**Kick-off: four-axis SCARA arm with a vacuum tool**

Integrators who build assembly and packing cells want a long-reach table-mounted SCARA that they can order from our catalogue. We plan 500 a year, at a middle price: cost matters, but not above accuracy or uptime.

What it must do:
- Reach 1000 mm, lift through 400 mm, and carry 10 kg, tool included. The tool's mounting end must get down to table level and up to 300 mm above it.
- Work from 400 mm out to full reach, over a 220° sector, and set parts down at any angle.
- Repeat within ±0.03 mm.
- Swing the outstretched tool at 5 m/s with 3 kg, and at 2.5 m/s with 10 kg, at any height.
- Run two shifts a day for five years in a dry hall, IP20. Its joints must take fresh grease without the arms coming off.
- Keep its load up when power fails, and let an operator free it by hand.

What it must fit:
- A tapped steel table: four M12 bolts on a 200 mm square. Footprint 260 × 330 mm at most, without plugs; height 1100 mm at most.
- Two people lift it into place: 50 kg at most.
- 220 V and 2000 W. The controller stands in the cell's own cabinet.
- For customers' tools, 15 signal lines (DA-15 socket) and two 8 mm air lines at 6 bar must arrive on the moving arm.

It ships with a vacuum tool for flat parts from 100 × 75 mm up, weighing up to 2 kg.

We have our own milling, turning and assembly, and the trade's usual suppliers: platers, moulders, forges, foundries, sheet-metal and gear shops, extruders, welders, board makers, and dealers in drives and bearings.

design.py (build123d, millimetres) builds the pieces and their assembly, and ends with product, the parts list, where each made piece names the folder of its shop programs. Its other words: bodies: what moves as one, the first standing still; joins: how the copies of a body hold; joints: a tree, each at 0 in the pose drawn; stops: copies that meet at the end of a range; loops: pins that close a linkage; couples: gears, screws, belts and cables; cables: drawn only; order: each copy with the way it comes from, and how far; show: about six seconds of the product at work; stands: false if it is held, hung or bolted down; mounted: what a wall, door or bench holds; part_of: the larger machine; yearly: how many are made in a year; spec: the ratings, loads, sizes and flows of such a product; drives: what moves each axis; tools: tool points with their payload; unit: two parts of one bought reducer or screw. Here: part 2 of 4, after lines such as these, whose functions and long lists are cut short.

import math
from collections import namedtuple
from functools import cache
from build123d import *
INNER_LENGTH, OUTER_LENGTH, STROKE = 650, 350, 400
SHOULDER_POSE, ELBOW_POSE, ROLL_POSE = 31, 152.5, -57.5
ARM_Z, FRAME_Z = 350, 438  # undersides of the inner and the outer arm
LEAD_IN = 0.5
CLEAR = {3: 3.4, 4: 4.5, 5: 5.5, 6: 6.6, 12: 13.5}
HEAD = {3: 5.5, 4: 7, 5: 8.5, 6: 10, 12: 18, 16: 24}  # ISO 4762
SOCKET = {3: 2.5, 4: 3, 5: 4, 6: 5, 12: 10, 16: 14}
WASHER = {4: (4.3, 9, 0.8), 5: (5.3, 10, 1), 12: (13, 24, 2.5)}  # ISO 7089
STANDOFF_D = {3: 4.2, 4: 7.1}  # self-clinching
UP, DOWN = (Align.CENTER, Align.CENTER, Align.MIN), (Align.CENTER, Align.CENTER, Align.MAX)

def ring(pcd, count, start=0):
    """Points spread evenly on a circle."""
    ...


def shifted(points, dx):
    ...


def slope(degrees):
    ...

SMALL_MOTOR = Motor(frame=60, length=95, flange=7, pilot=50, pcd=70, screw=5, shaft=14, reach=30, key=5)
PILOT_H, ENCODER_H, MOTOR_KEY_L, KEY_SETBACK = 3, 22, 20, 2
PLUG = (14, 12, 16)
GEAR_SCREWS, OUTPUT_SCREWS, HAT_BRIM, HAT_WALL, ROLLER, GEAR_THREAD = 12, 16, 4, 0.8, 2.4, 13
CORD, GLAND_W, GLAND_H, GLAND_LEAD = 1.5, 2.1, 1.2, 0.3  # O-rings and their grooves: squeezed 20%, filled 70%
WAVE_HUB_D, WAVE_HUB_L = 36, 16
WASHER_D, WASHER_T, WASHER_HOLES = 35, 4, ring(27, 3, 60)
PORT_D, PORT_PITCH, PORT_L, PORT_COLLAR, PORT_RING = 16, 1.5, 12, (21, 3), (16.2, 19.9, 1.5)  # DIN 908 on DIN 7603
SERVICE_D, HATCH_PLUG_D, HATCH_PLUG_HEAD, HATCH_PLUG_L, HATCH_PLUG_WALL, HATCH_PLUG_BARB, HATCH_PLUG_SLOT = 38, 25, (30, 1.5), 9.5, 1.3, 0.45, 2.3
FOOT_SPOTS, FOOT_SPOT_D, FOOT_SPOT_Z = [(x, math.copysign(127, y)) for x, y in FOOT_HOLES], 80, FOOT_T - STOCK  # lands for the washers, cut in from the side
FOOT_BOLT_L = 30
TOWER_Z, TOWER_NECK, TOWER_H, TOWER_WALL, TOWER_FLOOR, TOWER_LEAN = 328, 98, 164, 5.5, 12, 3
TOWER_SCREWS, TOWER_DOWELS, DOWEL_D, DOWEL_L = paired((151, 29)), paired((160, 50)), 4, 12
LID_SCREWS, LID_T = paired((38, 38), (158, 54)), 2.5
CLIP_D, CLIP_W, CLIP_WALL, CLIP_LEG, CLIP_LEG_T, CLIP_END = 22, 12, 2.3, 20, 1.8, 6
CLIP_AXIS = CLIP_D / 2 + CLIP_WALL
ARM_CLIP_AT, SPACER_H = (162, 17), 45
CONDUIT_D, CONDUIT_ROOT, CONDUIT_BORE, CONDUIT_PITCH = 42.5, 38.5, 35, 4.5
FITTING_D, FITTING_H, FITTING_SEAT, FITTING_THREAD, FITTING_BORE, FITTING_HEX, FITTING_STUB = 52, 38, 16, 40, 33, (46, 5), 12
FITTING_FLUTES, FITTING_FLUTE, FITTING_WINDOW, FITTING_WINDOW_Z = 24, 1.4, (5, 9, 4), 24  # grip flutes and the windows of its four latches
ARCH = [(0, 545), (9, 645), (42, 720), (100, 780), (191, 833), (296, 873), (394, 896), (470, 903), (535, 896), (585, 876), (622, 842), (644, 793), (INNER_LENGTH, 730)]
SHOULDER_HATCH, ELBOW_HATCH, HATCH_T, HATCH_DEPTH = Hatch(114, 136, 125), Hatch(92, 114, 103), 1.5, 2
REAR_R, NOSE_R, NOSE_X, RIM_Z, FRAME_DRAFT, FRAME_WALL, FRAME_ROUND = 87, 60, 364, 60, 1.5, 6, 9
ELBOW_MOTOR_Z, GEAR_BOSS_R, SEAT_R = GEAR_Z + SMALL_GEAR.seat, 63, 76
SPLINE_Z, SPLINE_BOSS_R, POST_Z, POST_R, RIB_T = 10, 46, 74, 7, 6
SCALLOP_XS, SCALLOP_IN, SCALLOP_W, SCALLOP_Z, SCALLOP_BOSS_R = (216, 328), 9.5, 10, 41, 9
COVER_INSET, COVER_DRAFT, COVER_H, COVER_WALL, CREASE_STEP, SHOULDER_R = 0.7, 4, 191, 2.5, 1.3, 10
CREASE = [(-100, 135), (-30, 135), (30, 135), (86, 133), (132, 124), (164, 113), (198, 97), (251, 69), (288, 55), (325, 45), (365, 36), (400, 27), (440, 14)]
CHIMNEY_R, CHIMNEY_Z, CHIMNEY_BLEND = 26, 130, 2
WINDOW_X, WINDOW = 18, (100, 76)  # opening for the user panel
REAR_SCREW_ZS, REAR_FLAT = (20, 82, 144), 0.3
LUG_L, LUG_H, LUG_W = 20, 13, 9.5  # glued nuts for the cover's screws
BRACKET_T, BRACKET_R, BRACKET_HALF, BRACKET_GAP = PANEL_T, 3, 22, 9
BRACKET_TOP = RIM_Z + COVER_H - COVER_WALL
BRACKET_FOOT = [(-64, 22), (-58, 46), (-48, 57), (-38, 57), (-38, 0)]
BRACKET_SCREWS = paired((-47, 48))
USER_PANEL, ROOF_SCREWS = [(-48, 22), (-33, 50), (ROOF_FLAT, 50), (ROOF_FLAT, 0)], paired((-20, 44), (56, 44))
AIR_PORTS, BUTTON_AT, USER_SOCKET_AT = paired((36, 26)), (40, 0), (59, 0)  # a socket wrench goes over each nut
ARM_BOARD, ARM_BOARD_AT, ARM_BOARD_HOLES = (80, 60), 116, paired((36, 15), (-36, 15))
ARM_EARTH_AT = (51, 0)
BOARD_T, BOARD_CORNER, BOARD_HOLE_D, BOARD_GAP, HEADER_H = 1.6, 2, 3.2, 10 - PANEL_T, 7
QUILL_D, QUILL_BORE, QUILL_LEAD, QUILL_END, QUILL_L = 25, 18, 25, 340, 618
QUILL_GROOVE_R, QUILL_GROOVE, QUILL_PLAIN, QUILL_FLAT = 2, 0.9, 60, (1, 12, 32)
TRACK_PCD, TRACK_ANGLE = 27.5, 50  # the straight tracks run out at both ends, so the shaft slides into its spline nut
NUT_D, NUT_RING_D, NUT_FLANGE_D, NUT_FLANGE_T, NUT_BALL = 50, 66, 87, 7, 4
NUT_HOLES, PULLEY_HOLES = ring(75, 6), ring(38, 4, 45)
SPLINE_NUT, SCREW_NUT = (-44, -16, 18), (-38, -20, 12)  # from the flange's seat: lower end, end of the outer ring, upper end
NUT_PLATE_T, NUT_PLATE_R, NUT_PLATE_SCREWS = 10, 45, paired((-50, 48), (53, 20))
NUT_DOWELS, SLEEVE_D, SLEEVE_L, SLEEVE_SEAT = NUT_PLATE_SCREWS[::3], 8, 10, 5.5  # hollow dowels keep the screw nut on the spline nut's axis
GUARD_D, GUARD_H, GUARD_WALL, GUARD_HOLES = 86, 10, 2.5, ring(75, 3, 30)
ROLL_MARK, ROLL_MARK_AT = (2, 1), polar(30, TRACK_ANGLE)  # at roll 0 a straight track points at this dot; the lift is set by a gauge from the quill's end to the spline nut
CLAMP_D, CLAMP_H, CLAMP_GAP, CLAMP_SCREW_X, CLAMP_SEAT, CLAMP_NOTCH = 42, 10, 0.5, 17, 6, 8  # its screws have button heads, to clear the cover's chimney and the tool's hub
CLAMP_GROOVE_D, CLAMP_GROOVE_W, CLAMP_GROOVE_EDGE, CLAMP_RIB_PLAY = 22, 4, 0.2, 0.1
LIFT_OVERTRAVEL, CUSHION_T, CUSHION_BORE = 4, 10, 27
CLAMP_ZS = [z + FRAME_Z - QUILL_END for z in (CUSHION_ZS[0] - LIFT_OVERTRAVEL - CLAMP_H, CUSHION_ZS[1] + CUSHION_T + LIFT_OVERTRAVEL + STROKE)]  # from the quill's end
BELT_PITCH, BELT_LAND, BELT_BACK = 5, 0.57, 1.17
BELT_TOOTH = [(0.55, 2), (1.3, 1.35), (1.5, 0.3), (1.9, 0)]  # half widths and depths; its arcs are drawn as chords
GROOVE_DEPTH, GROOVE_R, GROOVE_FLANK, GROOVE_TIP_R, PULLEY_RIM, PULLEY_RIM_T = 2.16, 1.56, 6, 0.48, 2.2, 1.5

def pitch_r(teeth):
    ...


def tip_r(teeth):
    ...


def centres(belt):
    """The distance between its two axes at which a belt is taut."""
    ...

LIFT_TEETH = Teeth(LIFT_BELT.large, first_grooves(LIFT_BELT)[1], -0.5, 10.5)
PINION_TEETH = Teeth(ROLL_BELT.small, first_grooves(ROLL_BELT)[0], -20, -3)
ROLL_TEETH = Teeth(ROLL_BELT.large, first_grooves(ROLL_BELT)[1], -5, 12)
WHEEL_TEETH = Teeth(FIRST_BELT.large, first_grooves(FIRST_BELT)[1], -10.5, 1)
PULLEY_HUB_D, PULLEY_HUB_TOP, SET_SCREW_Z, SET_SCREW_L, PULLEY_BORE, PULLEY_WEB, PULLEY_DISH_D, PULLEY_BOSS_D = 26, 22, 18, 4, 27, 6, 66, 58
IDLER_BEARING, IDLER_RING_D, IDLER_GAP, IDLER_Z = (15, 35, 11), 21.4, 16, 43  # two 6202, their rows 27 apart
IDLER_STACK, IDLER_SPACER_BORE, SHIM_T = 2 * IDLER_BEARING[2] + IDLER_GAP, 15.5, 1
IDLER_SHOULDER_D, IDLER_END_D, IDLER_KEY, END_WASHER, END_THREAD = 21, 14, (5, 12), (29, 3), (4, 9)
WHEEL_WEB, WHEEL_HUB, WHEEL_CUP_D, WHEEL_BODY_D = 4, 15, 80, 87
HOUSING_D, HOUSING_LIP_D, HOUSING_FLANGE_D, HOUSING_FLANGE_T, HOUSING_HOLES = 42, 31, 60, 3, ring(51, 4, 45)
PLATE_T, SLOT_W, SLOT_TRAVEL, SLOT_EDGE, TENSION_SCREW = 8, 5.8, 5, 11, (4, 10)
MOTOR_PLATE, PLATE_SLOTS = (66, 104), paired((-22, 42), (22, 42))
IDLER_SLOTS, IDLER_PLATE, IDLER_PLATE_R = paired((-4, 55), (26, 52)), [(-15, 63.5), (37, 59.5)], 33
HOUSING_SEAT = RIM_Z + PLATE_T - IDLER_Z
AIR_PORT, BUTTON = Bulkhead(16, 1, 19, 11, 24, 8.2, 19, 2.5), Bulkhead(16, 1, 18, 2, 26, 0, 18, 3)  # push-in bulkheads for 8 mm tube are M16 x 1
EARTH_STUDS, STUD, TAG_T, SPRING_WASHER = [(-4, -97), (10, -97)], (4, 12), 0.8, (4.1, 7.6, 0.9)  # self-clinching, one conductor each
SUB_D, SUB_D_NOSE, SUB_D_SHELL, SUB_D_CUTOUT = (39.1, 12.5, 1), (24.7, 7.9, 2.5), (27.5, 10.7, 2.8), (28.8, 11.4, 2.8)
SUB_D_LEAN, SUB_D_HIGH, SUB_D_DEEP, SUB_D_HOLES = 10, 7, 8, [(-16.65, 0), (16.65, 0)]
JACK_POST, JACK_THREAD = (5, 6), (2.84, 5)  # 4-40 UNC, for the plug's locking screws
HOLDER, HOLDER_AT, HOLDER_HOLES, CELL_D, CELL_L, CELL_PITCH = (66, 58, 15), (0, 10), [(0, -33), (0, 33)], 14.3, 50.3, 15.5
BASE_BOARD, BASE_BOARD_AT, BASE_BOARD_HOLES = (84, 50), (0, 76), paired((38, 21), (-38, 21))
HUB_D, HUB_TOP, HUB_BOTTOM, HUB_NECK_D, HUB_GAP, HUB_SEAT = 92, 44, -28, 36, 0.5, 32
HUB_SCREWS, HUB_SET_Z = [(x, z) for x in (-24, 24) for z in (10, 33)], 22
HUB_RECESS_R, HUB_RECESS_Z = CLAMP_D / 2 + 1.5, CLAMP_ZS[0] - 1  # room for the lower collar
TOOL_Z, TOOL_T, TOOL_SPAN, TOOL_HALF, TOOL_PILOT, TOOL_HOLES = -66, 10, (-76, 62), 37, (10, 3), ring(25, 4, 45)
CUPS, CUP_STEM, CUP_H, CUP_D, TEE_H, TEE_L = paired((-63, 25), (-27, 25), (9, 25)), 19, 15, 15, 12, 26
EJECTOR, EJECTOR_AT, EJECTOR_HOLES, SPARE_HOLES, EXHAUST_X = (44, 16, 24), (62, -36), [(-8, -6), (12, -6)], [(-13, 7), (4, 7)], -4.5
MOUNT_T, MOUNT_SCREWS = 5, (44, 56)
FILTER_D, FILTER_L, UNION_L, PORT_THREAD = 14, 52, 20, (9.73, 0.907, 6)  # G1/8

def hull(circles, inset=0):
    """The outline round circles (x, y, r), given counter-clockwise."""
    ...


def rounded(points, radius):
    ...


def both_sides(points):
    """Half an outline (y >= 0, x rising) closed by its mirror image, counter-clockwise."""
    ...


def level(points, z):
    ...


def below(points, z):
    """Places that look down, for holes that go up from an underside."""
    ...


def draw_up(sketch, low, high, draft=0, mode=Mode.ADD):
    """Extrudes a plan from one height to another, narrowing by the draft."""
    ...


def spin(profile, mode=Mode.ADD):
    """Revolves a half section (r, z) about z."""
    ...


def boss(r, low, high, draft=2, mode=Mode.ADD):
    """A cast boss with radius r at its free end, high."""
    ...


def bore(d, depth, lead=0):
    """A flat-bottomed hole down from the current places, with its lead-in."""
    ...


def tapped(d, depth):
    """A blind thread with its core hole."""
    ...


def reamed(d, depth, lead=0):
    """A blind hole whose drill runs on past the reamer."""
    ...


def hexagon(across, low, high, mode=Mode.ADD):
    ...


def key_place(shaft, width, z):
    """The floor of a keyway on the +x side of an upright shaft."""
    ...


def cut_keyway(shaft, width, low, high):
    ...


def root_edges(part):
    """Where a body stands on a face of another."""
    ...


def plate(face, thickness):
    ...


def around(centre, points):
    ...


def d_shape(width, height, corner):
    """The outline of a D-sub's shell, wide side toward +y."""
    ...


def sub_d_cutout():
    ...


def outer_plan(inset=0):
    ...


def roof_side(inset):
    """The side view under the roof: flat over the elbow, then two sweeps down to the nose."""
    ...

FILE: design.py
def cover_body(inset):
    """The cover's upper skin, or with an inset its hollow."""
    with BuildPart() as hood:
        draw_up(outer_plan(COVER_INSET + CREASE_STEP + inset), 0, COVER_H + 5, COVER_DRAFT)
        extrude(roof_side(inset), amount=2 * REAR_R, both=True, mode=Mode.INTERSECT)
        roof = [face for face in hood.faces() if face.normal_at().Z > 0.5]
        fillet([edge for face in roof for edge in face.edges() if sum(edge in other.edges() for other in roof) == 1], SHOULDER_R - inset)
        with Locations((OUTER_LENGTH, 0)):
            boss(CHIMNEY_R - inset, 40, CHIMNEY_Z, 1)
        fillet(root_edges(hood), CHIMNEY_BLEND + inset)
    return hood.part


@cache
def cover_outside():
    with BuildPart() as skirt:
        draw_up(outer_plan(COVER_INSET), 0, COVER_H, COVER_DRAFT)
        with BuildSketch(Plane.XZ):
            with BuildLine():
                Spline(*CREASE)
                Polyline(CREASE[-1], (CREASE[-1][0], -1), (CREASE[0][0], -1), CREASE[0])
            make_face()
        extrude(amount=2 * REAR_R, both=True, mode=Mode.INTERSECT)
    with BuildPart() as skin:
        add(cover_body(0))
        add(skirt.part)
    return skin.part


def rear_wall(inset):
    """A plane that leans with the cover's back, this far in from its inside: x runs up it from the rim, z points into the cover."""
    lean = math.radians(COVER_DRAFT)
    x = COVER_INSET + CREASE_STEP + COVER_WALL + REAR_FLAT - REAR_R
    return Plane((x, 0, 0), x_dir=(math.sin(lean), 0, math.cos(lean)), z_dir=(math.cos(lean), 0, -math.sin(lean))).offset(inset)


@cache
def cover_room():
    with BuildPart() as room:
        add(cover_body(COVER_WALL))
        split(bisect_by=rear_wall(0))  # a flat for the bracket's standoffs
    return room.part


def cover_openings():
    with BuildPart() as window:
        with BuildSketch(Plane.XY.offset(COVER_H - COVER_WALL)):
            with Locations((WINDOW_X, 0)):
                RectangleRounded(*WINDOW, 8)
        extrude(amount=COVER_WALL, taper=-5)
        with level(ROOF_SCREWS, 0):
            boss(4 / 2, COVER_H, COVER_H - COVER_WALL, 2)
    return window.part


def rear_screw_places(cover=Location()):
    """On the outside of the cover's back, which is thicker under the crease."""
    return [cover * rear_wall(0).location * Location((z, 0, -COVER_WALL - REAR_FLAT - CREASE_STEP * (z < CREASE[0][1])), (180, 0, 0)) for z in REAR_SCREW_ZS]


def make_cover():
    with BuildPart() as cover:
        add(cover_outside())
        add([cover_room(), cover_openings()], mode=Mode.SUBTRACT)
        with Locations(*rear_screw_places()):
            bore(CLEAR[4], 2 * COVER_WALL)
    return cover.part


def lug_section():
    """From the cover's wall inward (x) and up (y); the screw's axis is x = 0."""
    wall = COVER_INSET + CREASE_STEP + COVER_WALL - SCALLOP_IN + 0.05
    return [(wall, 0), (wall + LUG_W, 0), (wall + LUG_W, LUG_H), (wall + LUG_H * slope(COVER_DRAFT), LUG_H)]


def make_cover_lug():
    with BuildPart() as lug:
        with BuildSketch(Plane.YZ):
            Polygon(*lug_section(), align=None)
        extrude(amount=LUG_L / 2, both=True)
        Hole(4 / 2)
    return lug.part


# ================================================================ Pulleys and their shafts
def rim_r(teeth):
    return tip_r(teeth.count) + PULLEY_RIM


@cache
def toothed_outline(count):
    """HTD 5M: round roots, flared flanks and rounded tips; the first groove lies on +x."""
    tip, flare = tip_r(count), 4
    groove = hull([(0, 0, GROOVE_R), (flare, 0, GROOVE_R + flare * math.sin(math.radians(GROOVE_FLANK)))])
    with BuildSketch() as outline:
        Circle(tip)
        with PolarLocations(tip - GROOVE_DEPTH + GROOVE_R, count):
            add(groove, mode=Mode.SUBTRACT)
        fillet(outline.vertices().filter_by(lambda v: Vector(v).length > tip - 0.01), GROOVE_TIP_R)
    return outline.sketch


def cut_teeth(teeth):
    """Out of a blank that is as wide as its flange."""
    waste = Face(Wire.make_circle(rim_r(teeth) + 1), [toothed_outline(teeth.count).wire()])
    draw_up(Rot(0, 0, teeth.start) * waste, teeth.low, teeth.high, mode=Mode.SUBTRACT)


SET_SCREWS = [Rot(0, 0, angle) * Location((0, 0, SET_SCREW_Z), (0, 90, 0)) for angle in (0, 90)]


def make_motor_pulley(teeth):
    """A catalogue pulley with two flanges, a keyway and two set screws; z = 0 at the motor's shaft end."""
    rim, hub, shaft, top, c = rim_r(teeth), PULLEY_HUB_D / 2, SMALL_MOTOR.shaft / 2 + 0.01, teeth.high + PULLEY_RIM_T, LEAD_IN
    with BuildPart() as pulley:
        spin([(shaft, 0), (rim, 0), (rim, top), (hub, top), (hub, PULLEY_HUB_TOP), (shaft + c, PULLEY_HUB_TOP), (shaft, PULLEY_HUB_TOP - c)])
        cut_teeth(teeth)
        cut_keyway(SMALL_MOTOR.shaft, SMALL_MOTOR.key, 0, PULLEY_HUB_TOP)
        with Locations(*SET_SCREWS):
            Cylinder(4 / 2, hub, align=UP, mode=Mode.SUBTRACT)
    return pulley.part


def make_lift_pulley():
    """Hangs under the screw nut, whose end is z = 0."""
    teeth, rim, nest, c = LIFT_TEETH, rim_r(LIFT_TEETH), NUT_D / 2 + 0.02, LEAD_IN
    under, hub = teeth.low - PULLEY_RIM_T, PULLEY_BOSS_D / 2
    with BuildPart() as pulley:
        spin([(PULLEY_BORE / 2, -PULLEY_WEB), (hub, -PULLEY_WEB), (hub, under), (rim, under), (rim, teeth.high), (nest + c, teeth.high), (nest, teeth.high - c), (nest, 0),
              (PULLEY_BORE / 2, 0)])
        cut_teeth(teeth)
        with Locations(*PULLEY_HOLES):
            bore(CLEAR[4], PULLEY_WEB)
    return pulley.part


def make_roll_pulley():
    """Sits on the spline nut, whose end is z = 0."""
    teeth, rim, nest, c = ROLL_TEETH, rim_r(ROLL_TEETH), NUT_D / 2 + 0.02, LEAD_IN
    under = teeth.low - PULLEY_RIM_T
    with BuildPart() as pulley:
        spin([(PULLEY_BORE / 2, 0), (nest, 0), (nest, under + c), (nest + c, under), (rim, under), (rim, teeth.high), (PULLEY_DISH_D / 2, teeth.high),
              (PULLEY_DISH_D / 2, PULLEY_WEB), (PULLEY_BORE / 2, PULLEY_WEB)])
        cut_teeth(teeth)
        with level(PULLEY_HOLES, PULLEY_WEB):
            bore(CLEAR[4], PULLEY_WEB)
    return pulley.part


def make_idler_wheel():
    """A cup over the housing, so that its belt pulls on the upper bearing; z = 0 on the shim."""
    teeth, rim, shaft, hub, c = WHEEL_TEETH, rim_r(WHEEL_TEETH), IDLER_END_D / 2 + 0.01, PULLEY_HUB_D / 2, LEAD_IN
    under, cup, body = teeth.low - PULLEY_RIM_T, WHEEL_CUP_D / 2, WHEEL_BODY_D / 2
    with BuildPart() as wheel:
        spin([(shaft, c), (shaft + c, 0), (cup, 0), (cup, under), (rim, under), (rim, teeth.high), (body, teeth.high), (body, WHEEL_WEB), (hub, WHEEL_WEB), (hub, WHEEL_HUB),
              (shaft, WHEEL_HUB)])
        cut_teeth(teeth)
        cut_keyway(IDLER_END_D, IDLER_KEY[0], 0, WHEEL_HUB)
    return wheel.part


WHEEL_Z = IDLER_STACK + SHIM_T
PINION_SEAT, PINION_END, IDLER_KEY_Z = WHEEL_Z - 0.5, WHEEL_Z + WHEEL_HUB - 0.5, WHEEL_Z + IDLER_KEY[1] / 2 + 1


def make_pinion_shaft():
    """z = 0 under the lower bearing; an end washer makes its lower flange."""
    teeth, rim, shoulder, seat, end, c = PINION_TEETH, rim_r(PINION_TEETH), IDLER_SHOULDER_D / 2, IDLER_BEARING[0] / 2 + 0.005, IDLER_END_D / 2, LEAD_IN
    top = teeth.high + PULLEY_RIM_T
    with BuildPart() as shaft:
        spin([(0, teeth.low), (rim, teeth.low), (rim, top), (shoulder, top), (shoulder, 0), (seat, 0), (seat, PINION_SEAT - c), (end, PINION_SEAT), (end, PINION_END - c),
              (end - c, PINION_END), (0, PINION_END)])
        cut_teeth(teeth)
        with Locations((0, 0, PINION_END), Location((0, 0, teeth.low), (180, 0, 0))):
            tapped(*END_THREAD)
        with BuildSketch(Plane(key_place(IDLER_END_D, IDLER_KEY[0], IDLER_KEY_Z))):
            SlotOverall(*IDLER_KEY[::-1])
        extrude(amount=IDLER_KEY[0], mode=Mode.SUBTRACT)
    return shaft.part


def make_end_washer():
    with BuildPart() as washer:
        Cylinder(END_WASHER[0] / 2, END_WASHER[1], align=UP)
        Hole(CLEAR[4] / 2)
    return washer.part


def make_bearing_spacer():
    return make_sleeve(IDLER_SPACER_BORE, IDLER_SHOULDER_D, IDLER_GAP)


def make_bearing_housing():
    """A bearing goes in from each end, up to the lip between them; z = 0 under the lower one."""
    (_, outside, width), body, lip, flange, c = IDLER_BEARING, HOUSING_D / 2, HOUSING_LIP_D / 2, HOUSING_FLANGE_D / 2, LEAD_IN
    seat, top, over = outside / 2, IDLER_STACK, HOUSING_SEAT + HOUSING_FLANGE_T
    with BuildPart() as housing:
        spin([(seat + c, 0), (body - c, 0), (body, c), (body, HOUSING_SEAT), (flange, HOUSING_SEAT), (flange, over), (body, over), (body, top), (seat + c, top), (seat, top - c),
              (seat, top - width), (lip, top - width), (lip, width), (seat, width), (seat, c)])
        with level(HOUSING_HOLES, over):
            bore(CLEAR[4], HOUSING_FLANGE_T)
    return housing.part


# ================================================================ Plates of the drives
def cut_holes(*sets):
    for d, points in sets:
        with Locations(*points):
            Circle(d / 2, mode=Mode.SUBTRACT)


def cut_slots(points):
    """For the screws of a plate that slides to tension a belt."""
    with Locations(*points):
        SlotCenterToCenter(SLOT_TRAVEL, SLOT_W, mode=Mode.SUBTRACT)


def tension_places(slots, back=SLOT_EDGE):
    """Behind the rear slots; a tension screw points from here to the slot's screw."""
    return [Location((x - back, y, PLATE_T / 2), (0, -90, 0)) for x, y in slots[:2]]


def sliding_plate(face, slots):
    with BuildPart() as carrier:
        extrude(face, amount=PLATE_T)
        with Locations(*tension_places(slots)):
            bore(TENSION_SCREW[0], SLOT_EDGE)
    return carrier.part


def motor_plate_face():
    with BuildSketch() as face:
        RectangleRounded(*MOTOR_PLATE, 3)
        cut_holes((SMALL_MOTOR.pilot + 0.3, [(0, 0)]), (5, ring(SMALL_MOTOR.pcd, 4, 45)))
        cut_slots(PLATE_SLOTS)
    return face.sketch


def make_motor_plate():
    return sliding_plate(motor_plate_face(), PLATE_SLOTS)


def idler_plate_face():
    with BuildSketch() as face:
        Polygon(*both_sides(IDLER_PLATE), align=None)
        Circle(IDLER_PLATE_R)
        fillet(face.vertices().filter_by(lambda v: abs(v.Y) > 1), 3)
        cut_holes((HOUSING_D + 0.3, [(0, 0)]), (4, HOUSING_HOLES))
        cut_slots(IDLER_SLOTS)
    return face.sketch


def make_idler_plate():
    return sliding_plate(idler_plate_face(), IDLER_SLOTS)


def nut_plate_face():
    with BuildSketch() as face:
        Circle(NUT_PLATE_R)
        for x, y in NUT_PLATE_SCREWS:
            SlotCenterPoint((x / 2, y / 2), (x, y), 2 * POST_R)
        fillet(face.vertices().filter_by(lambda v: abs(Vector(v).length - NUT_PLATE_R) < 0.01 and abs(v.Y) > 1), 6)
    return face.sketch


def make_nut_plate():
    with BuildPart() as carrier:
        extrude(nut_plate_face(), amount=NUT_PLATE_T)
        with Locations((0, 0, NUT_PLATE_T)):
            bore(NUT_RING_D + 0.02, NUT_PLATE_T, LEAD_IN)
            with Locations(*NUT_HOLES):
                bore(4, NUT_PLATE_T)
            with Locations(*NUT_PLATE_SCREWS):
                bore(CLEAR[5], NUT_PLATE_T)
        with below(NUT_DOWELS, 0):
            reamed(SLEEVE_D + 0.01, SLEEVE_SEAT, LEAD_IN)
    return carrier.part


# ================================================================ Guard and stops of the quill
def make_nut_guard():
    """Closes the spline nut's bearing from below; z = 0 against the frame."""
    outer, inner, hole = GUARD_D / 2, NUT_RING_D / 2 + 0.5, NUT_D / 2 + 0.75
    with BuildPart() as guard:
        spin([(hole, -GUARD_H), (outer - 1, -GUARD_H), (outer, 1 - GUARD_H), (outer, 0), (inner, 0), (inner, GUARD_WALL - GUARD_H), (hole, GUARD_WALL - GUARD_H)])
        with Locations(*GUARD_HOLES):
            bore(CLEAR[4], GUARD_H)
        with below([ROLL_MARK_AT], -GUARD_H):
            bore(*ROLL_MARK)
    return guard.part


CLAMP_SCREW = Location((CLAMP_SCREW_X, CLAMP_SEAT, CLAMP_H / 2), (-90, 0, 0))


def make_stop_collar():
    """One half, with a screw's seat on one side and the thread for the other half's screw on the other."""
    outer, inner, rib, c = CLAMP_D / 2, QUILL_D / 2 + 0.01, (CLAMP_GROOVE_D + CLAMP_RIB_PLAY) / 2, LEAD_IN
    land = (CLAMP_H - CLAMP_GROOVE_W + CLAMP_RIB_PLAY) / 2
    with BuildPart() as half:
        spin([(inner, c), (inner + c, 0), (outer - c, 0), (outer, c), (outer, CLAMP_H - c), (outer - c, CLAMP_H), (inner + c, CLAMP_H), (inner, CLAMP_H - c),
              (inner, CLAMP_H - land), (rib, CLAMP_H - land), (rib, land), (inner, land)])
        split(bisect_by=Plane.XZ.offset(-CLAMP_GAP), keep=Keep.BOTTOM)
        with Locations(CLAMP_SCREW):
            with Locations((1, 0)):
                Box(CLAMP_NOTCH + 2, 2 * CLAMP_H, outer, align=UP, mode=Mode.SUBTRACT)
            bore(CLEAR[4], CLAMP_SEAT)
            with Locations((-2 * CLAMP_SCREW_X, 0, outer - CLAMP_SEAT)):
                bore(4, outer)
    return half.part


def make_cushion():
    """Bonded to the end of a nut."""
    return make_sleeve(CUSHION_BORE, CLAMP_D, CUSHION_T)


# ================================================================ Harness bracket and boards
BRACKET_BACK = Plane(Pos(0, 0, RIM_Z) * rear_wall(BRACKET_GAP).location)


def bracket_back_x(z):
    return BRACKET_BACK.origin.X + (z - BRACKET_BACK.origin.Z) * slope(COVER_DRAFT)


def bracket_side():
    """The bent strip seen along y: foot, upright and user panel."""
    low, high, t = ELBOW_MOTOR_Z, BRACKET_TOP, BRACKET_T
    wall, foot_end, top_end = t / math.cos(math.radians(COVER_DRAFT)), BRACKET_FOOT[-1][0], USER_PANEL[-1][0]
    outside = [(bracket_back_x(high), high), (bracket_back_x(low), low)]
    inside = [(bracket_back_x(z) + wall, z) for z in (low + t, high - t)]
    with BuildSketch() as side:
        Polygon((top_end, high), *outside, (foot_end, low), (foot_end, low + t), *inside, (top_end, high - t), align=None)
        for corners, radius in ((inside, BRACKET_R), (outside, BRACKET_R + t)):
            fillet([side.vertices().sort_by_distance(corner)[0] for corner in corners], radius)
    return Plane.XZ * side.sketch


def bracket_flange(outline):
    """The plan of the foot or the panel, with the strip that leads to it."""
    with BuildSketch() as plan:
        Polygon(*both_sides([(-2 * REAR_R, BRACKET_HALF), *outline]), align=None)
        fillet(plan.vertices().filter_by(lambda v: abs(v.Y) > BRACKET_HALF + 1), 4)
    return plan.sketch


USER_SOCKET = Location((*USER_SOCKET_AT, 0), (0, 0, 90))
REAR_STANDOFFS, ARM_BOARD_STANDOFFS = [(z, 0) for z in REAR_SCREW_ZS], shifted(ARM_BOARD_HOLES, ARM_BOARD_AT)


def user_panel_holes():
    with BuildSketch() as holes:
        for d, points in ((FITTING_THREAD + 0.5, [(0, 0)]), (AIR_PORT.thread + 0.3, AIR_PORTS), (BUTTON.thread + 0.3, [BUTTON_AT]), (3, ROOF_SCREWS)):
            with Locations(*points):
                Circle(d / 2)
        with Locations(USER_SOCKET):
            add(sub_d_cutout())
    return holes.sketch


def make_harness_bracket():
    middle = (ELBOW_MOTOR_Z + BRACKET_TOP) / 2
    with BuildPart() as outline:
        draw_up(bracket_flange(BRACKET_FOOT), 0, ELBOW_MOTOR_Z + 10)
        draw_up(bracket_flange(USER_PANEL), BRACKET_TOP - 10, BRACKET_TOP + 1)
        with Locations((0, 0, middle)):
            Box(4 * REAR_R, 2 * BRACKET_HALF, BRACKET_TOP - ELBOW_MOTOR_Z)
    with BuildPart() as bracket:
        extrude(bracket_side(), amount=REAR_R, both=True)
        add(outline.part, mode=Mode.INTERSECT)
        draw_up(user_panel_holes(), BRACKET_TOP, BRACKET_TOP - BRACKET_T, mode=Mode.SUBTRACT)
        with level(BRACKET_SCREWS, ELBOW_MOTOR_Z + BRACKET_T):
            bore(CLEAR[5], BRACKET_T)
        with Locations(BRACKET_BACK.offset(BRACKET_T).location):
            for d, points in ((STANDOFF_D[4], REAR_STANDOFFS), (STANDOFF_D[3], ARM_BOARD_STANDOFFS), (STUD[0], [ARM_EARTH_AT]), (5, [ARM_CLIP_AT])):
                with Locations(*points):
                    bore(d, BRACKET_T)
    return bracket.part


def board(size, holes):
    with BuildSketch() as face:
        RectangleRounded(*size, BOARD_CORNER)
        cut_holes((BOARD_HOLE_D, holes))
    return plate(face.sketch, BOARD_T)


def make_battery_board():
    return board(BASE_BOARD, BASE_BOARD_HOLES)


def make_arm_board():
    return board(ARM_BOARD, ARM_BOARD_HOLES)


# ================================================================ Vacuum tool
def hub_screw_places(y):
    return [Location((x, y, z), (90, 0, 0)) for x, z in HUB_SCREWS]


HUB_SET_SCREW = Location((0, HUB_D / 2, HUB_SET_Z), (-90, 0, 0))
TOOL_EDGE = Plane((0, -TOOL_HALF, 0), x_dir=(1, 0, 0), z_dir=(0, -1, 0)).location
MOUNT_HOLES = [(x, TOOL_Z - TOOL_T / 2) for x in MOUNT_SCREWS]


def make_tool_hub():
    """z = 0 under the quill's end; the cap takes the place of its upper half on the -y side."""
    outer, neck, quill, pilot, c = HUB_D / 2, HUB_NECK_D / 2, QUILL_D / 2 + 0.01, TOOL_PILOT[0] / 2 - 0.02, LEAD_IN
    with BuildPart() as hub:
        spin([(0, TOOL_Z - TOOL_PILOT[1]), (pilot - c, TOOL_Z - TOOL_PILOT[1]), (pilot, TOOL_Z - TOOL_PILOT[1] + c), (pilot, TOOL_Z), (neck, TOOL_Z), (neck, HUB_BOTTOM),
              (outer - 1, HUB_BOTTOM),
              (outer, HUB_BOTTOM + 1), (outer, HUB_TOP - 1), (outer - 1, HUB_TOP), (HUB_RECESS_R, HUB_TOP), (HUB_RECESS_R, HUB_RECESS_Z), (quill + c, HUB_RECESS_Z),
              (quill, HUB_RECESS_Z - c), (quill, 0), (0, 0)])
        with Locations((0, HUB_GAP - outer, 0)):
            Box(2 * HUB_D, HUB_D, HUB_TOP, align=UP, mode=Mode.SUBTRACT)
        with Locations(*hub_screw_places(HUB_GAP)):
            tapped(6, 15)
        with Locations(HUB_SET_SCREW):
            bore(6, outer - 4)
        with below(TOOL_HOLES, TOOL_Z):
            tapped(4, 12)
    return hub.part


def make_tool_cap():
    outer, quill = HUB_D / 2, QUILL_D / 2 + 0.01
    with BuildPart() as cap:
        spin([(quill, HUB_GAP), (outer, HUB_GAP), (outer, HUB_TOP - 1), (outer - 1, HUB_TOP), (HUB_RECESS_R, HUB_TOP), (HUB_RECESS_R, HUB_RECESS_Z), (quill, HUB_RECESS_Z)])
        split(bisect_by=Plane.XZ.offset(HUB_GAP))
        with Locations(*hub_screw_places(-HUB_SEAT)):
            Cylinder(11 / 2, outer, align=UP, mode=Mode.SUBTRACT)
            bore(CLEAR[6], HUB_SEAT)
    return cap.part


def make_cup_plate():
    with BuildPart() as carrier:
        with BuildSketch(Plane.XY.offset(TOOL_Z)):
            with Locations((sum(TOOL_SPAN) / 2, 0)):
                RectangleRounded(TOOL_SPAN[1] - TOOL_SPAN[0], 2 * TOOL_HALF, 2)
            cut_holes((TOOL_PILOT[0], [(0, 0)]), (CLEAR[4], TOOL_HOLES), (5, CUPS))
        extrude(amount=-TOOL_T)
        with Locations(TOOL_EDGE), Locations(*MOUNT_HOLES):
            tapped(4, 9)
    return carrier.part


def make_ejector_mount():
    """Stands on the cup plate's edge; x and y are the tool's x and z."""
    (x, z), (length, _, height), foot = EJECTOR_AT, EJECTOR, TOOL_Z - TOOL_T - 2
    left, right = MOUNT_SCREWS[0] - 7, x + length / 2
    with BuildSketch() as face:
        add(rounded([(left, foot), (TOOL_SPAN[1], foot), (TOOL_SPAN[1], z - height / 2), (right, z - height / 2), (right, z + height / 2), (left, z + height / 2)], 3))
        cut_holes((CLEAR[4], MOUNT_HOLES), (3, around(EJECTOR_AT, EJECTOR_HOLES)))
    return plate(face.sketch, MOUNT_T)


# ================================================================ Standard parts
def shank(d, length):
    return [(0, -length), (d / 2 - 0.4, -length), (d / 2, 0.4 - length), (d / 2, 0)]


@cache
def make_cap_screw(d, length):
    """ISO 4762."""
    with BuildPart() as screw:
        spin([*shank(d, length), (HEAD[d] / 2, 0), (HEAD[d] / 2, 0.9 * d), (HEAD[d] / 2 - 0.1 * d, d), (0, d)])
        hexagon(SOCKET[d], 0.45 * d, d, Mode.SUBTRACT)
    return screw.part


@cache
def make_button_screw(d, length):
    """ISO 7380."""
    rim, top = 0.95 * d, 0.55 * d
    with BuildPart() as screw:
        spin([*shank(d, length), (rim, 0), (rim, 0.15 * top), (0.88 * rim, 0.45 * top), (0.68 * rim, 0.78 * top), (0.42 * rim, top), (0, top)])
        hexagon(SOCKET[d] - 0.5, 0.3 * top, top, Mode.SUBTRACT)
    return screw.part


@cache
def make_set_screw(d, length):
    """ISO 4026."""
    with BuildPart() as screw:
        spin([*shank(d, length), (0, 0)])
        hexagon(d / 2, -0.55 * d, 0, Mode.SUBTRACT)
    return screw.part


@cache
def make_sleeve(inner, outer, length):
    """A washer, a standoff or a bearing's ring."""
    with BuildPart() as sleeve:
        Cylinder(outer / 2, length, align=UP)
        Hole(inner / 2)
    return sleeve.part


def make_washer(d):
    return make_sleeve(*WASHER[d])


def make_standoff(d, length):
    return make_sleeve(d, STANDOFF_D[d], length)


@cache
def make_nut(d, across, height):
    with BuildPart() as nut:
        hexagon(across, 0, height)
        Hole(d / 2)
    return nut.part


def make_dowel():
    r = DOWEL_D / 2
    with BuildPart() as pin:
        spin([(0, 0), (r - 0.4, 0), (r, 0.4), (r, DOWEL_L - 0.4), (r - 0.4, DOWEL_L), (0, DOWEL_L)])
    return pin.part


@cache
def make_hollow_dowel():
    inner, r, c = CLEAR[5] / 2, SLEEVE_D / 2, LEAD_IN
    with BuildPart() as dowel:
        spin([(inner, 0), (r - c, 0), (r, c), (r, SLEEVE_L - c), (r - c, SLEEVE_L), (inner, SLEEVE_L)])
    return dowel.part


@cache
def make_key(width, length):
    """DIN 6885 A."""
    with BuildPart() as key:
        with BuildSketch():
            SlotOverall(length, width)
        extrude(amount=width)
    return key.part


def make_o_ring(inner):
    with BuildPart() as seal:
        Torus((inner + CORD) / 2, CORD / 2)
    return seal.part


def make_spacer():
    with BuildPart() as spacer:
        hexagon(8, 0, SPACER_H)
        Cylinder(5 / 2, 8, align=DOWN)
        with Locations((0, 0, SPACER_H)):
            bore(5, 10)
    return spacer.part


def make_stud():
    """Self-clinching; z = 0 on the sheet's far face, where its head lies flush."""
    d, length = STUD
    with BuildPart() as stud:
        spin([(0, 0), (d / 2, 0), (d / 2, length - 0.4), (d / 2 - 0.4, length), (0, length)])
    return stud.part


def make_port_plug():
    r, (collar, height) = PORT_D / 2, PORT_COLLAR
    with BuildPart() as plug:
        spin([*shank(PORT_D, PORT_L), (collar / 2, 0), (collar / 2, height - 0.5), (collar / 2 - 0.5, height), (0, height)])
        hexagon(r, height - 7.5, height, Mode.SUBTRACT)
    return plug.part

def make_hatch_plug():
    """z = 0 under its head; six fingers catch behind the hatch."""
    r, (head, height), inner = HATCH_PLUG_D / 2, HATCH_PLUG_HEAD, HATCH_PLUG_D / 2 - HATCH_PLUG_WALL
    with BuildPart() as plug:
        spin([(0, 0), (inner, 0), (inner, -HATCH_PLUG_L), (r - 0.5, -HATCH_PLUG_L), (r + HATCH_PLUG_BARB, -HATCH_T - 0.8), (r, -HATCH_T), (r, 0), (head / 2, 0),
              (head / 2, height - 0.5), (head / 2 - 1, height), (0, height)])
        with Locations((0, 0, -0.8)), PolarLocations(r, 6):
            Box(r / 2, HATCH_PLUG_SLOT, HATCH_PLUG_L, align=DOWN, mode=Mode.SUBTRACT)
    return plug.part


def make_harness_clip():
    """z = 0 on its seat, under its screw; the harness runs along y."""
    with BuildPart() as clip:
        with BuildSketch(Plane.XZ):
            Polygon((-CLIP_LEG, 0), (CLIP_END, 0), (CLIP_END, CLIP_LEG_T), (-CLIP_LEG, CLIP_LEG_T), align=None)
            with Locations((-CLIP_LEG, CLIP_AXIS)):
                Circle(CLIP_AXIS)
                Circle(CLIP_D / 2, mode=Mode.SUBTRACT)
        extrude(amount=CLIP_W / 2, both=True)
        with Locations((0, 0, CLIP_LEG_T)):
            bore(5.3, CLIP_LEG_T)
    return clip.part


def make_belt(belt):
    """Taut round the small pulley at the origin and the large one on the x axis."""
    span, small, large = centres(belt), pitch_r(belt.small), pitch_r(belt.large)
    lean = math.asin((large - small) / span)
    straight, turn = span * math.cos(lean), math.pi / 2 + lean
    runs = ((straight, 0, small, turn, 0), (2 * turn * large, span, large, turn, 1), (straight, span, large, -turn, 0), (2 * (math.pi - turn) * small, 0, small, -turn, 1))

    def tooth_place(s):
        for length, x, r, start, curved in runs:
            if s <= length + 0.001:
                return Pos(x, 0) * Rot(0, 0, math.degrees(start - curved * s / r)) * Pos(r - BELT_LAND, (curved - 1) * s)
            s -= length

    tooth = [(-depth, half) for half, depth in BELT_TOOTH[::-1]] + [(-depth, -half) for half, depth in BELT_TOOTH]
    inside = [(tooth_place(k * BELT_PITCH) * Pos(*corner)).position for k in range(belt.teeth) for corner in tooth]
    with BuildSketch() as loop:
        add(Face(hull([(0, 0, small), (span, 0, large)], -BELT_BACK).wire(), [Wire.make_polygon(inside)]), clean=False)
    with BuildPart() as band:
        extrude(Pos(0, 0, -belt.width / 2) * loop.sketch, amount=belt.width, clean=False)
    return band.part


# ================================================================ Servo motors: z = 0 on the flange, the shaft along +z
def motor_section(motor, inset=0):
    with BuildSketch() as section:
        Rectangle(motor.frame - inset, motor.frame - inset)
        Rectangle(motor.frame - 2 - inset, motor.frame - 2 - inset, rotation=45, mode=Mode.INTERSECT)
    return section.sketch


def motor_bearing_zs(motor):
    return -12, ENCODER_H - motor.length + 2


def motor_plugs(motor):
    """Where the cables leave the power and the encoder plug, toward the motor's rear."""
    y = (motor.frame + PLUG[1]) / 2
    return (0, y, ENCODER_H - motor.length + 8), (0, -y, 3 - motor.length)


def motor_key_place(motor):
    return key_place(motor.shaft, motor.key, motor.reach - KEY_SETBACK - MOTOR_KEY_L / 2)


@cache
def make_motor_case(motor):
    back, (front, rear), seat = ENCODER_H - motor.length, motor_bearing_zs(motor), motor.shaft + 1
    with BuildPart() as case:
        with BuildSketch():
            Rectangle(motor.frame, motor.frame)
            Circle(motor.pcd / 2 + 1.15 * motor.screw, mode=Mode.INTERSECT)
            cut_holes((CLEAR[motor.screw], ring(motor.pcd, 4, 45)))
        extrude(amount=-motor.flange)
        draw_up(motor_section(motor), -motor.flange, back)
        Cylinder(motor.pilot / 2 - 0.01, PILOT_H, align=UP)
        with Locations(motor_plugs(motor)[0]):
            Box(*PLUG, align=UP)
        shaft, room = motor.shaft / 2 + 2, motor.frame / 2 - 5
        spin([(0, back), (shaft, back), (shaft, rear), (seat, rear), (seat, rear + 10 + motor.brake), (room, rear + 10 + motor.brake), (room, front), (seat, front),
              (seat, front + 10), (shaft, front + 10),
              (shaft, PILOT_H), (0, PILOT_H)], Mode.SUBTRACT)
    return case.part


@cache
def make_motor_stator(motor):
    """Laminations, with the end turns of the winding."""
    (front, rear), outer, inner = motor_bearing_zs(motor), motor.frame / 2 - 5, motor.frame / 4 + 0.5
    low, high = rear + 11 + motor.brake, front - 1
    with BuildPart() as stator:
        spin([(inner + 1, low), (outer - 2, low), (outer - 2, low + 7), (outer, low + 7), (outer, high - 7), (outer - 2, high - 7), (outer - 2, high), (inner + 1, high),
              (inner + 1, high - 7),
              (inner, high - 7), (inner, low + 7), (inner + 1, low + 7)])
    return stator.part


@cache
def make_motor_rotor(motor):
    (front, rear), r, magnets = motor_bearing_zs(motor), motor.shaft / 2, motor.frame / 4
    with BuildPart() as rotor:
        spin([(0, rear - 14), (4, rear - 14), (4, rear), (r, rear), (r, rear + 10.05), (r + 2, rear + 10.05), (r + 2, rear + 18 + motor.brake),
              (magnets, rear + 18 + motor.brake), (magnets, front - 8), (r + 2, front - 8),
              (r + 2, front - 0.05), (r, front - 0.05), (r, motor.reach - LEAD_IN), (r - LEAD_IN, motor.reach), (0, motor.reach)])
        with Locations((0, 0, motor.reach)):
            tapped(5, 10)
        with BuildSketch(Plane(motor_key_place(motor))):
            SlotOverall(MOTOR_KEY_L, motor.key)
        extrude(amount=motor.key, mode=Mode.SUBTRACT)
    return rotor.part


def make_motor_bearing(motor):
    return make_sleeve(motor.shaft + 0.04, 2 * motor.shaft + 2, 10)


@cache
def make_encoder(motor):
    """The cap with the reading head round the shaft's rear end."""
    top = ENCODER_H - motor.length
    with BuildPart() as encoder:
        draw_up(motor_section(motor), top, -motor.length)
        with Locations(motor_plugs(motor)[1]):
            Box(*PLUG, align=UP)
        spin([(0, top - 14), (4.3, top - 14), (4.3, top - 6), (motor.frame / 2 - 4, top - 6), (motor.frame / 2 - 4, top), (0, top)], Mode.SUBTRACT)
    return encoder.part


# ================================================================ Strain wave reducers: z = 0 under the flexspline's brim, the output toward +z
def race(gear, grow=0):
    """The section of the crossed rollers."""
    r, z, half = gear.out_d / 2 + 1, (HAT_BRIM + gear.ring) / 2 - 2, ROLLER + grow
    return [(r - half, z), (r, z - half), (r + half, z), (r, z + half)]


def cut_gland(inner, low):
    r = (inner + CORD - GLAND_W) / 2
    spin([(r, low), (r + GLAND_W, low), (r + GLAND_W, low + GLAND_H), (r, low + GLAND_H)], Mode.SUBTRACT)


def wave_hub_z(gear):
    """The motor's shaft ends flush with the hub."""
    return gear.motor.reach - gear.seat


def make_flexspline(gear):
    tube, brim, top = gear.pitch_d / 2, gear.seals[0] / 2 - 2, gear.length - 2
    with BuildPart() as hat:
        spin([(brim, 0), (gear.od / 2 - LEAD_IN, 0), (gear.od / 2, LEAD_IN), (gear.od / 2, HAT_BRIM), (brim, HAT_BRIM), (brim, 2 + HAT_WALL), (tube, 2 + HAT_WALL), (tube, top),
              (tube - HAT_WALL, top), (tube - HAT_WALL, 2), (brim, 2)])
        cut_gland(gear.seals[0], 0)
        with level(ring(gear.pcd, GEAR_SCREWS), HAT_BRIM):
            bore(CLEAR[gear.screw], HAT_BRIM)
    return hat.part


def make_outer_ring(gear):
    inner = gear.out_d / 2 + 2
    with BuildPart() as outer:
        spin([(inner, HAT_BRIM), (gear.od / 2, HAT_BRIM), (gear.od / 2, gear.ring), (inner, gear.ring)])
        spin(race(gear), Mode.SUBTRACT)
        with level(ring(gear.pcd, GEAR_SCREWS), gear.ring):
            bore(CLEAR[gear.screw], gear.ring)
    return outer.part


def make_rollers(gear):
    with BuildPart() as rollers:
        spin(race(gear))
    return rollers.part


def make_lip_seal(gear):
    inner, outer, top = gear.out_d / 2 + 0.02, gear.out_d / 2 + 2, gear.ring - 0.5
    with BuildPart() as seal:
        spin([(outer - 0.8, top - 4), (outer, top - 4), (outer, top), (inner + 0.5, top), (inner, top - 2), (inner + 0.5, top - 2.5), (outer - 0.8, top - 1)])
    return seal.part


def make_inner_ring(gear):
    inner = gear.pitch_d / 2 + 1.5
    with BuildPart() as inside:
        spin([(inner, HAT_BRIM), (gear.out_d / 2, HAT_BRIM), (gear.out_d / 2, gear.ring), (inner, gear.ring)])
        spin(race(gear, 0.04), Mode.SUBTRACT)
        with level(ring(gear.out_pcd, OUTPUT_SCREWS), gear.ring):
            bore(gear.screw, GEAR_THREAD)
    return inside.part


def make_circular_spline(gear):
    inner, outer = gear.pitch_d / 2 + 0.1, gear.out_d / 2
    with BuildPart() as spline:
        spin([(inner, gear.ring), (outer, gear.ring), (outer, gear.length - LEAD_IN), (outer - LEAD_IN, gear.length), (inner, gear.length)])
        cut_gland(gear.seals[1], gear.length - GLAND_H)
        with level(ring(gear.out_pcd, OUTPUT_SCREWS), gear.length):
            bore(CLEAR[gear.screw], gear.length - gear.ring)
    return spline.part


def make_wave_generator(gear):
    """Hub, cam and flexible bearing."""
    end, shaft, hub, cam, top = wave_hub_z(gear), gear.motor.shaft / 2 + 0.01, WAVE_HUB_D / 2, gear.pitch_d / 2 - HAT_WALL - 0.05, gear.length - 3
    with BuildPart() as generator:
        spin([(shaft, end - WAVE_HUB_L + LEAD_IN), (shaft + LEAD_IN, end - WAVE_HUB_L), (hub, end - WAVE_HUB_L), (hub, end - 5), (hub + 5, end - 5), (hub + 5, gear.ring),
              (cam, gear.ring), (cam, top), (hub + 0.5, top), (hub + 0.5, end), (shaft, end)])
        cut_keyway(gear.motor.shaft, gear.motor.key, end - WAVE_HUB_L, end)
        with level(WASHER_HOLES, end):
            bore(3, 9)
    return generator.part


# ================================================================ Ball screw spline
def collar_groove(z):
    """The quill's outline along the groove for a collar that stands on z."""
    r, floor, c, low = QUILL_D / 2, CLAMP_GROOVE_D / 2, CLAMP_GROOVE_EDGE, z + (CLAMP_H - CLAMP_GROOVE_W) / 2
    high = low + CLAMP_GROOVE_W
    return [(r, low - c), (r - c, low), (floor, low), (floor, high), (r - c, high), (r, high + c)]


def make_quill():
    """z = 0 at the tool end; a right-hand ball track that runs out at the top, and two straight ones."""
    r, c, track = QUILL_D / 2, LEAD_IN, QUILL_D / 2 + QUILL_GROOVE_R - QUILL_GROOVE
    depth, low, high = QUILL_FLAT
    turn = sweep(Plane.XZ * Pos(track, 0) * Circle(QUILL_GROOVE_R), Helix(QUILL_LEAD, QUILL_LEAD, track), is_frenet=True)
    with BuildPart() as quill:
        spin([(QUILL_BORE / 2, 0), (r - c, 0), (r, c), *collar_groove(CLAMP_ZS[0]), *collar_groove(CLAMP_ZS[1]), (r, QUILL_L - c), (r - c, QUILL_L), (QUILL_BORE / 2, QUILL_L)])
        with Locations((0, r, (low + high) / 2)):
            Box(QUILL_D, 2 * depth, high - low, mode=Mode.SUBTRACT)
        with level(ring(TRACK_PCD, 2, TRACK_ANGLE), QUILL_L + 1):
            bore(2 * QUILL_GROOVE_R, QUILL_L + 2)
        for z in range(QUILL_PLAIN, QUILL_L, QUILL_LEAD):
            add(Pos(0, 0, z) * turn, mode=Mode.SUBTRACT)
    return quill.part


def ball_rows(nut):
    """The heights of the two rows of a nut's support bearing."""
    return nut[1] + 5, NUT_FLANGE_T - 5


def make_ball_row(grow=0):
    with BuildPart() as row:
        Torus(NUT_D / 2 + 0.5, NUT_BALL / 2 + grow)
    return row.part


def cut_tracks(nut, grow):
    add([Pos(0, 0, z) * make_ball_row(grow) for z in ball_rows(nut)], mode=Mode.SUBTRACT)


def make_nut_ring(nut):
    """The flanged outer ring; z = 0 under its flange."""
    inner, body = NUT_D / 2 + 1, NUT_RING_D / 2
    with BuildPart() as outer:
        spin([(inner, nut[1]), (body - LEAD_IN, nut[1]), (body, nut[1] + LEAD_IN), (body, 0), (NUT_FLANGE_D / 2, 0), (NUT_FLANGE_D / 2, NUT_FLANGE_T), (inner, NUT_FLANGE_T)])
        cut_tracks(nut, 0)
        with level(NUT_HOLES, NUT_FLANGE_T):
            bore(CLEAR[4], NUT_FLANGE_T)
    return outer.part


def make_ball_nut(nut, pulley_end):
    inner, outer, (low, _, high) = QUILL_D / 2 + 0.02, NUT_D / 2, nut
    with BuildPart() as body:
        spin([(inner, low), (outer - LEAD_IN, low), (outer, low + LEAD_IN), (outer, high - LEAD_IN), (outer - LEAD_IN, high), (inner, high)])
        cut_tracks(nut, 0.02)
        with level(PULLEY_HOLES, high) if pulley_end > 0 else below(PULLEY_HOLES, low):
            bore(4, 9)
    return body.part


def make_spline_nut():
    low, _, high = SPLINE_NUT
    with BuildPart() as nut:
        add(make_ball_nut(SPLINE_NUT, 1))
        with level(ring(TRACK_PCD, 2, TRACK_ANGLE + ROLL_POSE), low + NUT_BALL):
            Cylinder(QUILL_GROOVE_R - 0.02, high - low - 2 * NUT_BALL, align=UP)
    return nut.part


# ================================================================ Conduit and panel fittings: z = 0 on the panel's outside
TOWER_TOP, PANEL_TOP = TOWER_Z + TOWER_H + LID_T, FRAME_Z + BRACKET_TOP


def swivel_ridge(grow=0):
    r, z = FITTING_THREAD / 2 + grow, FITTING_HEX[1]
    return [(r, z), (r, z + 4 - grow), (r + 2, z + 4 - grow), (r + 2, z + 8 + grow), (FITTING_BORE / 2, z + 8 + grow)]


def make_gland():
    with BuildPart() as gland:
        hexagon(FITTING_HEX[0], 0, FITTING_HEX[1])
        Hole(FITTING_THREAD / 2 - 1)
        spin([(FITTING_BORE / 2, -FITTING_STUB), (FITTING_THREAD / 2, -FITTING_STUB), *swivel_ridge()])
    return gland.part


def make_swivel():
    """Its barb catches in the conduit's first groove."""
    outer, socket, low, barb = FITTING_D / 2, CONDUIT_D / 2 + 0.05, FITTING_HEX[1] + 0.2, FITTING_SEAT + 1
    with BuildPart() as swivel:
        spin([(FITTING_THREAD / 2 + 0.1, low), (outer, low), (outer, FITTING_H - 1), (outer - 1, FITTING_H), (socket + 1, FITTING_H), (socket, FITTING_H - 1), (socket, barb + 2),
              (socket - 0.85, barb), (socket, FITTING_SEAT + 0.05), (socket, FITTING_SEAT),
              (FITTING_BORE / 2, FITTING_SEAT), *swivel_ridge(0.1)[:0:-1]])
        with level(ring(FITTING_D, FITTING_FLUTES, 180 / FITTING_FLUTES), FITTING_HEX[1] + 4):
            Cylinder(FITTING_FLUTE / 2, FITTING_H, align=UP, mode=Mode.SUBTRACT)
        with Locations((0, 0, FITTING_WINDOW_Z)), PolarLocations(outer, 4):
            Box(*FITTING_WINDOW, mode=Mode.SUBTRACT)
    return swivel.part


@cache
def arch():
    """The conduit's centre line, with x along the inner arm."""
    points = [(x, 0, z) for x, z in ARCH]
    with BuildLine() as path:
        Line((0, 0, TOWER_TOP + FITTING_SEAT), points[0])
        Spline(*points, tangents=[(0, 0, 1), (0, 0, -1)], tangent_scalars=(1, 1))
        Line(points[-1], (INNER_LENGTH, 0, PANEL_TOP + FITTING_SEAT))
    return path.wire()


def arch_plane(share):
    """Across the conduit: y is the inner arm's, z runs on toward the elbow."""
    way = arch() % share
    return Plane(arch() @ share, x_dir=Vector(0, 1, 0).cross(way), z_dir=way)


def make_conduit():
    steps = 2 * round(arch().length / CONDUIT_PITCH)
    planes = [arch_plane(k / steps) for k in range(steps + 1)]
    ribs = [Wire.make_circle((CONDUIT_D, CONDUIT_ROOT)[k % 2] / 2, plane) for k, plane in enumerate(planes)]
    lining = [Wire.make_circle(CONDUIT_BORE / 2, plane) for plane in (*planes[:-3:4], planes[-1])]
    walls = [face for rings in (ribs, lining) for face in Shell.make_loft(rings, ruled=True).faces()]
    with BuildPart() as conduit:
        add(Solid(Shell([*walls, *[Face(ribs[k], [lining[k]]) for k in (0, -1)]])), clean=False)
    return conduit.part


@cache
def make_bulkhead(kind):
    """A round socket with its pins, a push-in air port or a push button."""
    thread, head = kind.thread / 2, kind.head / 2
    with BuildPart() as body:
        spin([(0, -kind.deep), (thread, -kind.deep), (thread, 0), (head, 0), (head, 1.5), (thread, 2), (thread, kind.high + 1), (0, kind.high + 1)])
        with Locations((0, 0, kind.high + 1)):
            if kind.bore:
                bore(kind.bore, kind.high + 1 + kind.deep)
            elif kind.high > 10:
                bore(kind.thread - 5, 12)
                with Locations(*ring(kind.thread - 12, 8)):
                    Cylinder(0.8, 12, align=DOWN)
    return body.part


def make_bulkhead_nut(kind):
    return make_nut(kind.thread, kind.nut, kind.nut_h)


def make_user_socket():
    with BuildPart() as socket:
        with BuildSketch():
            RectangleRounded(*SUB_D)
            cut_holes((3.2, SUB_D_HOLES))
        extrude(amount=1)
        draw_up(d_shape(*SUB_D_NOSE), 0, SUB_D_HIGH)
        draw_up(d_shape(*SUB_D_SHELL), 0, -SUB_D_DEEP)
        with Locations((0, 0, SUB_D_HIGH)), Locations(*[(2.74 * (k - 3.5), 1.4) for k in range(8)], *[(2.74 * (k - 3), -1.4) for k in range(7)]):
            bore(1.1, 5)
    return socket.part


def make_jack_post():
    across, height = JACK_POST
    with BuildPart() as post:
        hexagon(across, 0, height)
        spin([*shank(3, 5), (0, 0)])
        with Locations((0, 0, height)):
            bore(*JACK_THREAD)
    return post.part


def make_lead_plug(size):
    """Both halves, mated, with their latch."""
    with BuildPart() as plug:
        Box(*size, align=UP)
        with Locations((size[0] / 2, 0, size[2] / 2)):
            Box(3, 4, size[2] / 2)
    return plug.part


CELL_PLACES = [Location((CELL_PITCH * (k - 1.5), -CELL_L / 2, 3.5 + CELL_D / 2), (-90, 0, 0)) for k in range(4)]


def make_cell():
    r = CELL_D / 2
    with BuildPart() as cell:
        spin([(0, 0), (r, 0), (r, CELL_L - 1.2), (2.5, CELL_L - 1.2), (2.5, CELL_L), (0, CELL_L)])
    return cell.part


def make_cell_holder():
    with BuildPart() as holder:
        Box(*HOLDER, align=UP)
        with Locations(*CELL_PLACES):
            Cylinder(CELL_D / 2, CELL_L, align=UP, mode=Mode.SUBTRACT)
        with Locations((0, 0, 3.5 + CELL_D / 2)):
            Box(3 * CELL_PITCH + CELL_D, CELL_L, CELL_D, align=UP, mode=Mode.SUBTRACT)
        with level(HOLDER_HOLES, 2):
            Box(10, 8, 2, align=DOWN)
            bore(CLEAR[3], 2)
    return holder.part


def make_earth_tag():
    with BuildPart() as tag:
        with BuildSketch():
            Circle(4)
            Rectangle(4, 14, align=(Align.CENTER, Align.MAX))
            Circle(4.3 / 2, mode=Mode.SUBTRACT)
        extrude(amount=TAG_T)
    return tag.part


# ================================================================ Air parts of the tool
def make_cup_stem():
    """z = 0 under the plate."""
    with BuildPart() as stem:
        hexagon(8, -3, 0)
        spin([(0, -CUP_STEM - 4), (2.25, -CUP_STEM - 4), (2.25, -CUP_STEM), (4, -CUP_STEM), (4, -3), (2.5, -3), (2.5, 4.5), (0, 4.5)])
        Hole(2.2 / 2)
    return stem.part


def make_suction_cup():
    r, top = CUP_D / 2, -CUP_STEM
    outside = [(3.45, top), (3.45, top - 4), (r - 0.6, top - 7), (r - 0.6, top - 8), (r - 2.2, top - 11), (r, top - CUP_H)]
    with BuildPart() as cup:
        spin(outside + [(x - 1.2, z) for x, z in outside[::-1]])
    return cup.part


@cache
def make_tee(arms):
    """A push-in branch for 4 mm tube on an M5 stem; with one arm it is an elbow."""
    with BuildPart() as tee:
        hexagon(8, 0, 3)
        spin([(0, -4), (2.5, -4), (2.5, 0), (3.9, 0), (3.9, TEE_H), (0, TEE_H)])
        with Locations(Location((TEE_L / 2, 0, TEE_H), (0, 90, 0))):
            Cylinder(4.5, TEE_L if arms == 2 else TEE_L / 2 + 5, align=DOWN)
            bore(4.1, TEE_L if arms == 2 else TEE_L / 2 + 2)
        with Locations((0, 0, TEE_H)):
            bore(2.2, TEE_H + 4)
    return tee.part


EJECTOR_PORTS = [Location((side * EJECTOR[0] / 2, 0, EJECTOR[1] / 2), (0, side * 90, 0)) for side in (1, -1)]
EXHAUST_PORT = Location((EXHAUST_X, EJECTOR[2] / 2, EJECTOR[1] / 2), (-90, 0, 0))


def make_ejector():
    """Lies on its mount: air in at +x, vacuum at -x, exhaust at +y."""
    length, depth, height = EJECTOR
    with BuildPart() as ejector:
        Box(length, height, depth, align=UP)
        chamfer(ejector.edges().filter_by(Axis.X), 1)
        with Locations(*EJECTOR_PORTS):
            bore(PORT_THREAD[0], PORT_THREAD[2] + 1)
            bore(4, length / 2)
        with Locations(EXHAUST_PORT):
            bore(PORT_THREAD[0], PORT_THREAD[2] + 1)
            bore(6, height / 2)
        with level(EJECTOR_HOLES + SPARE_HOLES, depth):
            bore(CLEAR[3], depth)
    return ejector.part


def make_union():
    """Push-in fitting G1/8 for 8 mm tube."""
    thread, _, stub = PORT_THREAD
    with BuildPart() as union:
        hexagon(14, 0, 5)
        spin([(0, -stub), (thread / 2, -stub), (thread / 2, 0), (6.9, 0), (6.9, UNION_L - 2.5), (5, UNION_L - 2.5), (5, UNION_L - 1.4), (6, UNION_L - 1.4), (6, UNION_L),
              (0, UNION_L)])
        with Locations((0, 0, UNION_L)):
            bore(8, UNION_L - 3)
            bore(6, UNION_L + stub)
    return union.part


def make_filter_stem():
    """Plugs into a union, whose mouth is z = 0."""
    with BuildPart() as stem:
        spin([(2, 3 - UNION_L), (4, 3 - UNION_L), (4, 1), (FILTER_D / 2 - 1, 1), (FILTER_D / 2 - 1, UNION_L), (2, UNION_L)])
    return stem.part


def make_filter():
    r, end = FILTER_D / 2, UNION_L + FILTER_L
    with BuildPart() as bowl:
        spin([(2, UNION_L), (r, UNION_L), (r, end - 10), (4.5, end - 8), (4.5, end), (2.05, end), (2.05, end - 12), (r - 1.5, end - 12), (r - 1.5, UNION_L + 3), (2, UNION_L + 3)])
    return bowl.part


# ================================================================ Places
FLIP = Rot(180, 0, 0)
BASE = Pos(0, 0, FOOT_BOLT_L - FOOT_SPOT_Z - WASHER[12][2])  # the table's top; the bolts reach into it, down to z = 0
INNER = BASE * Rot(0, 0, 180 + SHOULDER_POSE) * Pos(0, 0, ARM_Z)
OUTER = INNER * Pos(INNER_LENGTH, 0, FRAME_Z - ARM_Z) * Rot(0, 0, ELBOW_POSE)
CONDUIT = INNER * Pos(0, 0, -ARM_Z)
QUILL_AXIS = OUTER * Pos(OUTER_LENGTH, 0)
TOOL = QUILL_AXIS * Pos(0, 0, QUILL_END - FRAME_Z) * Rot(0, 0, ROLL_POSE)
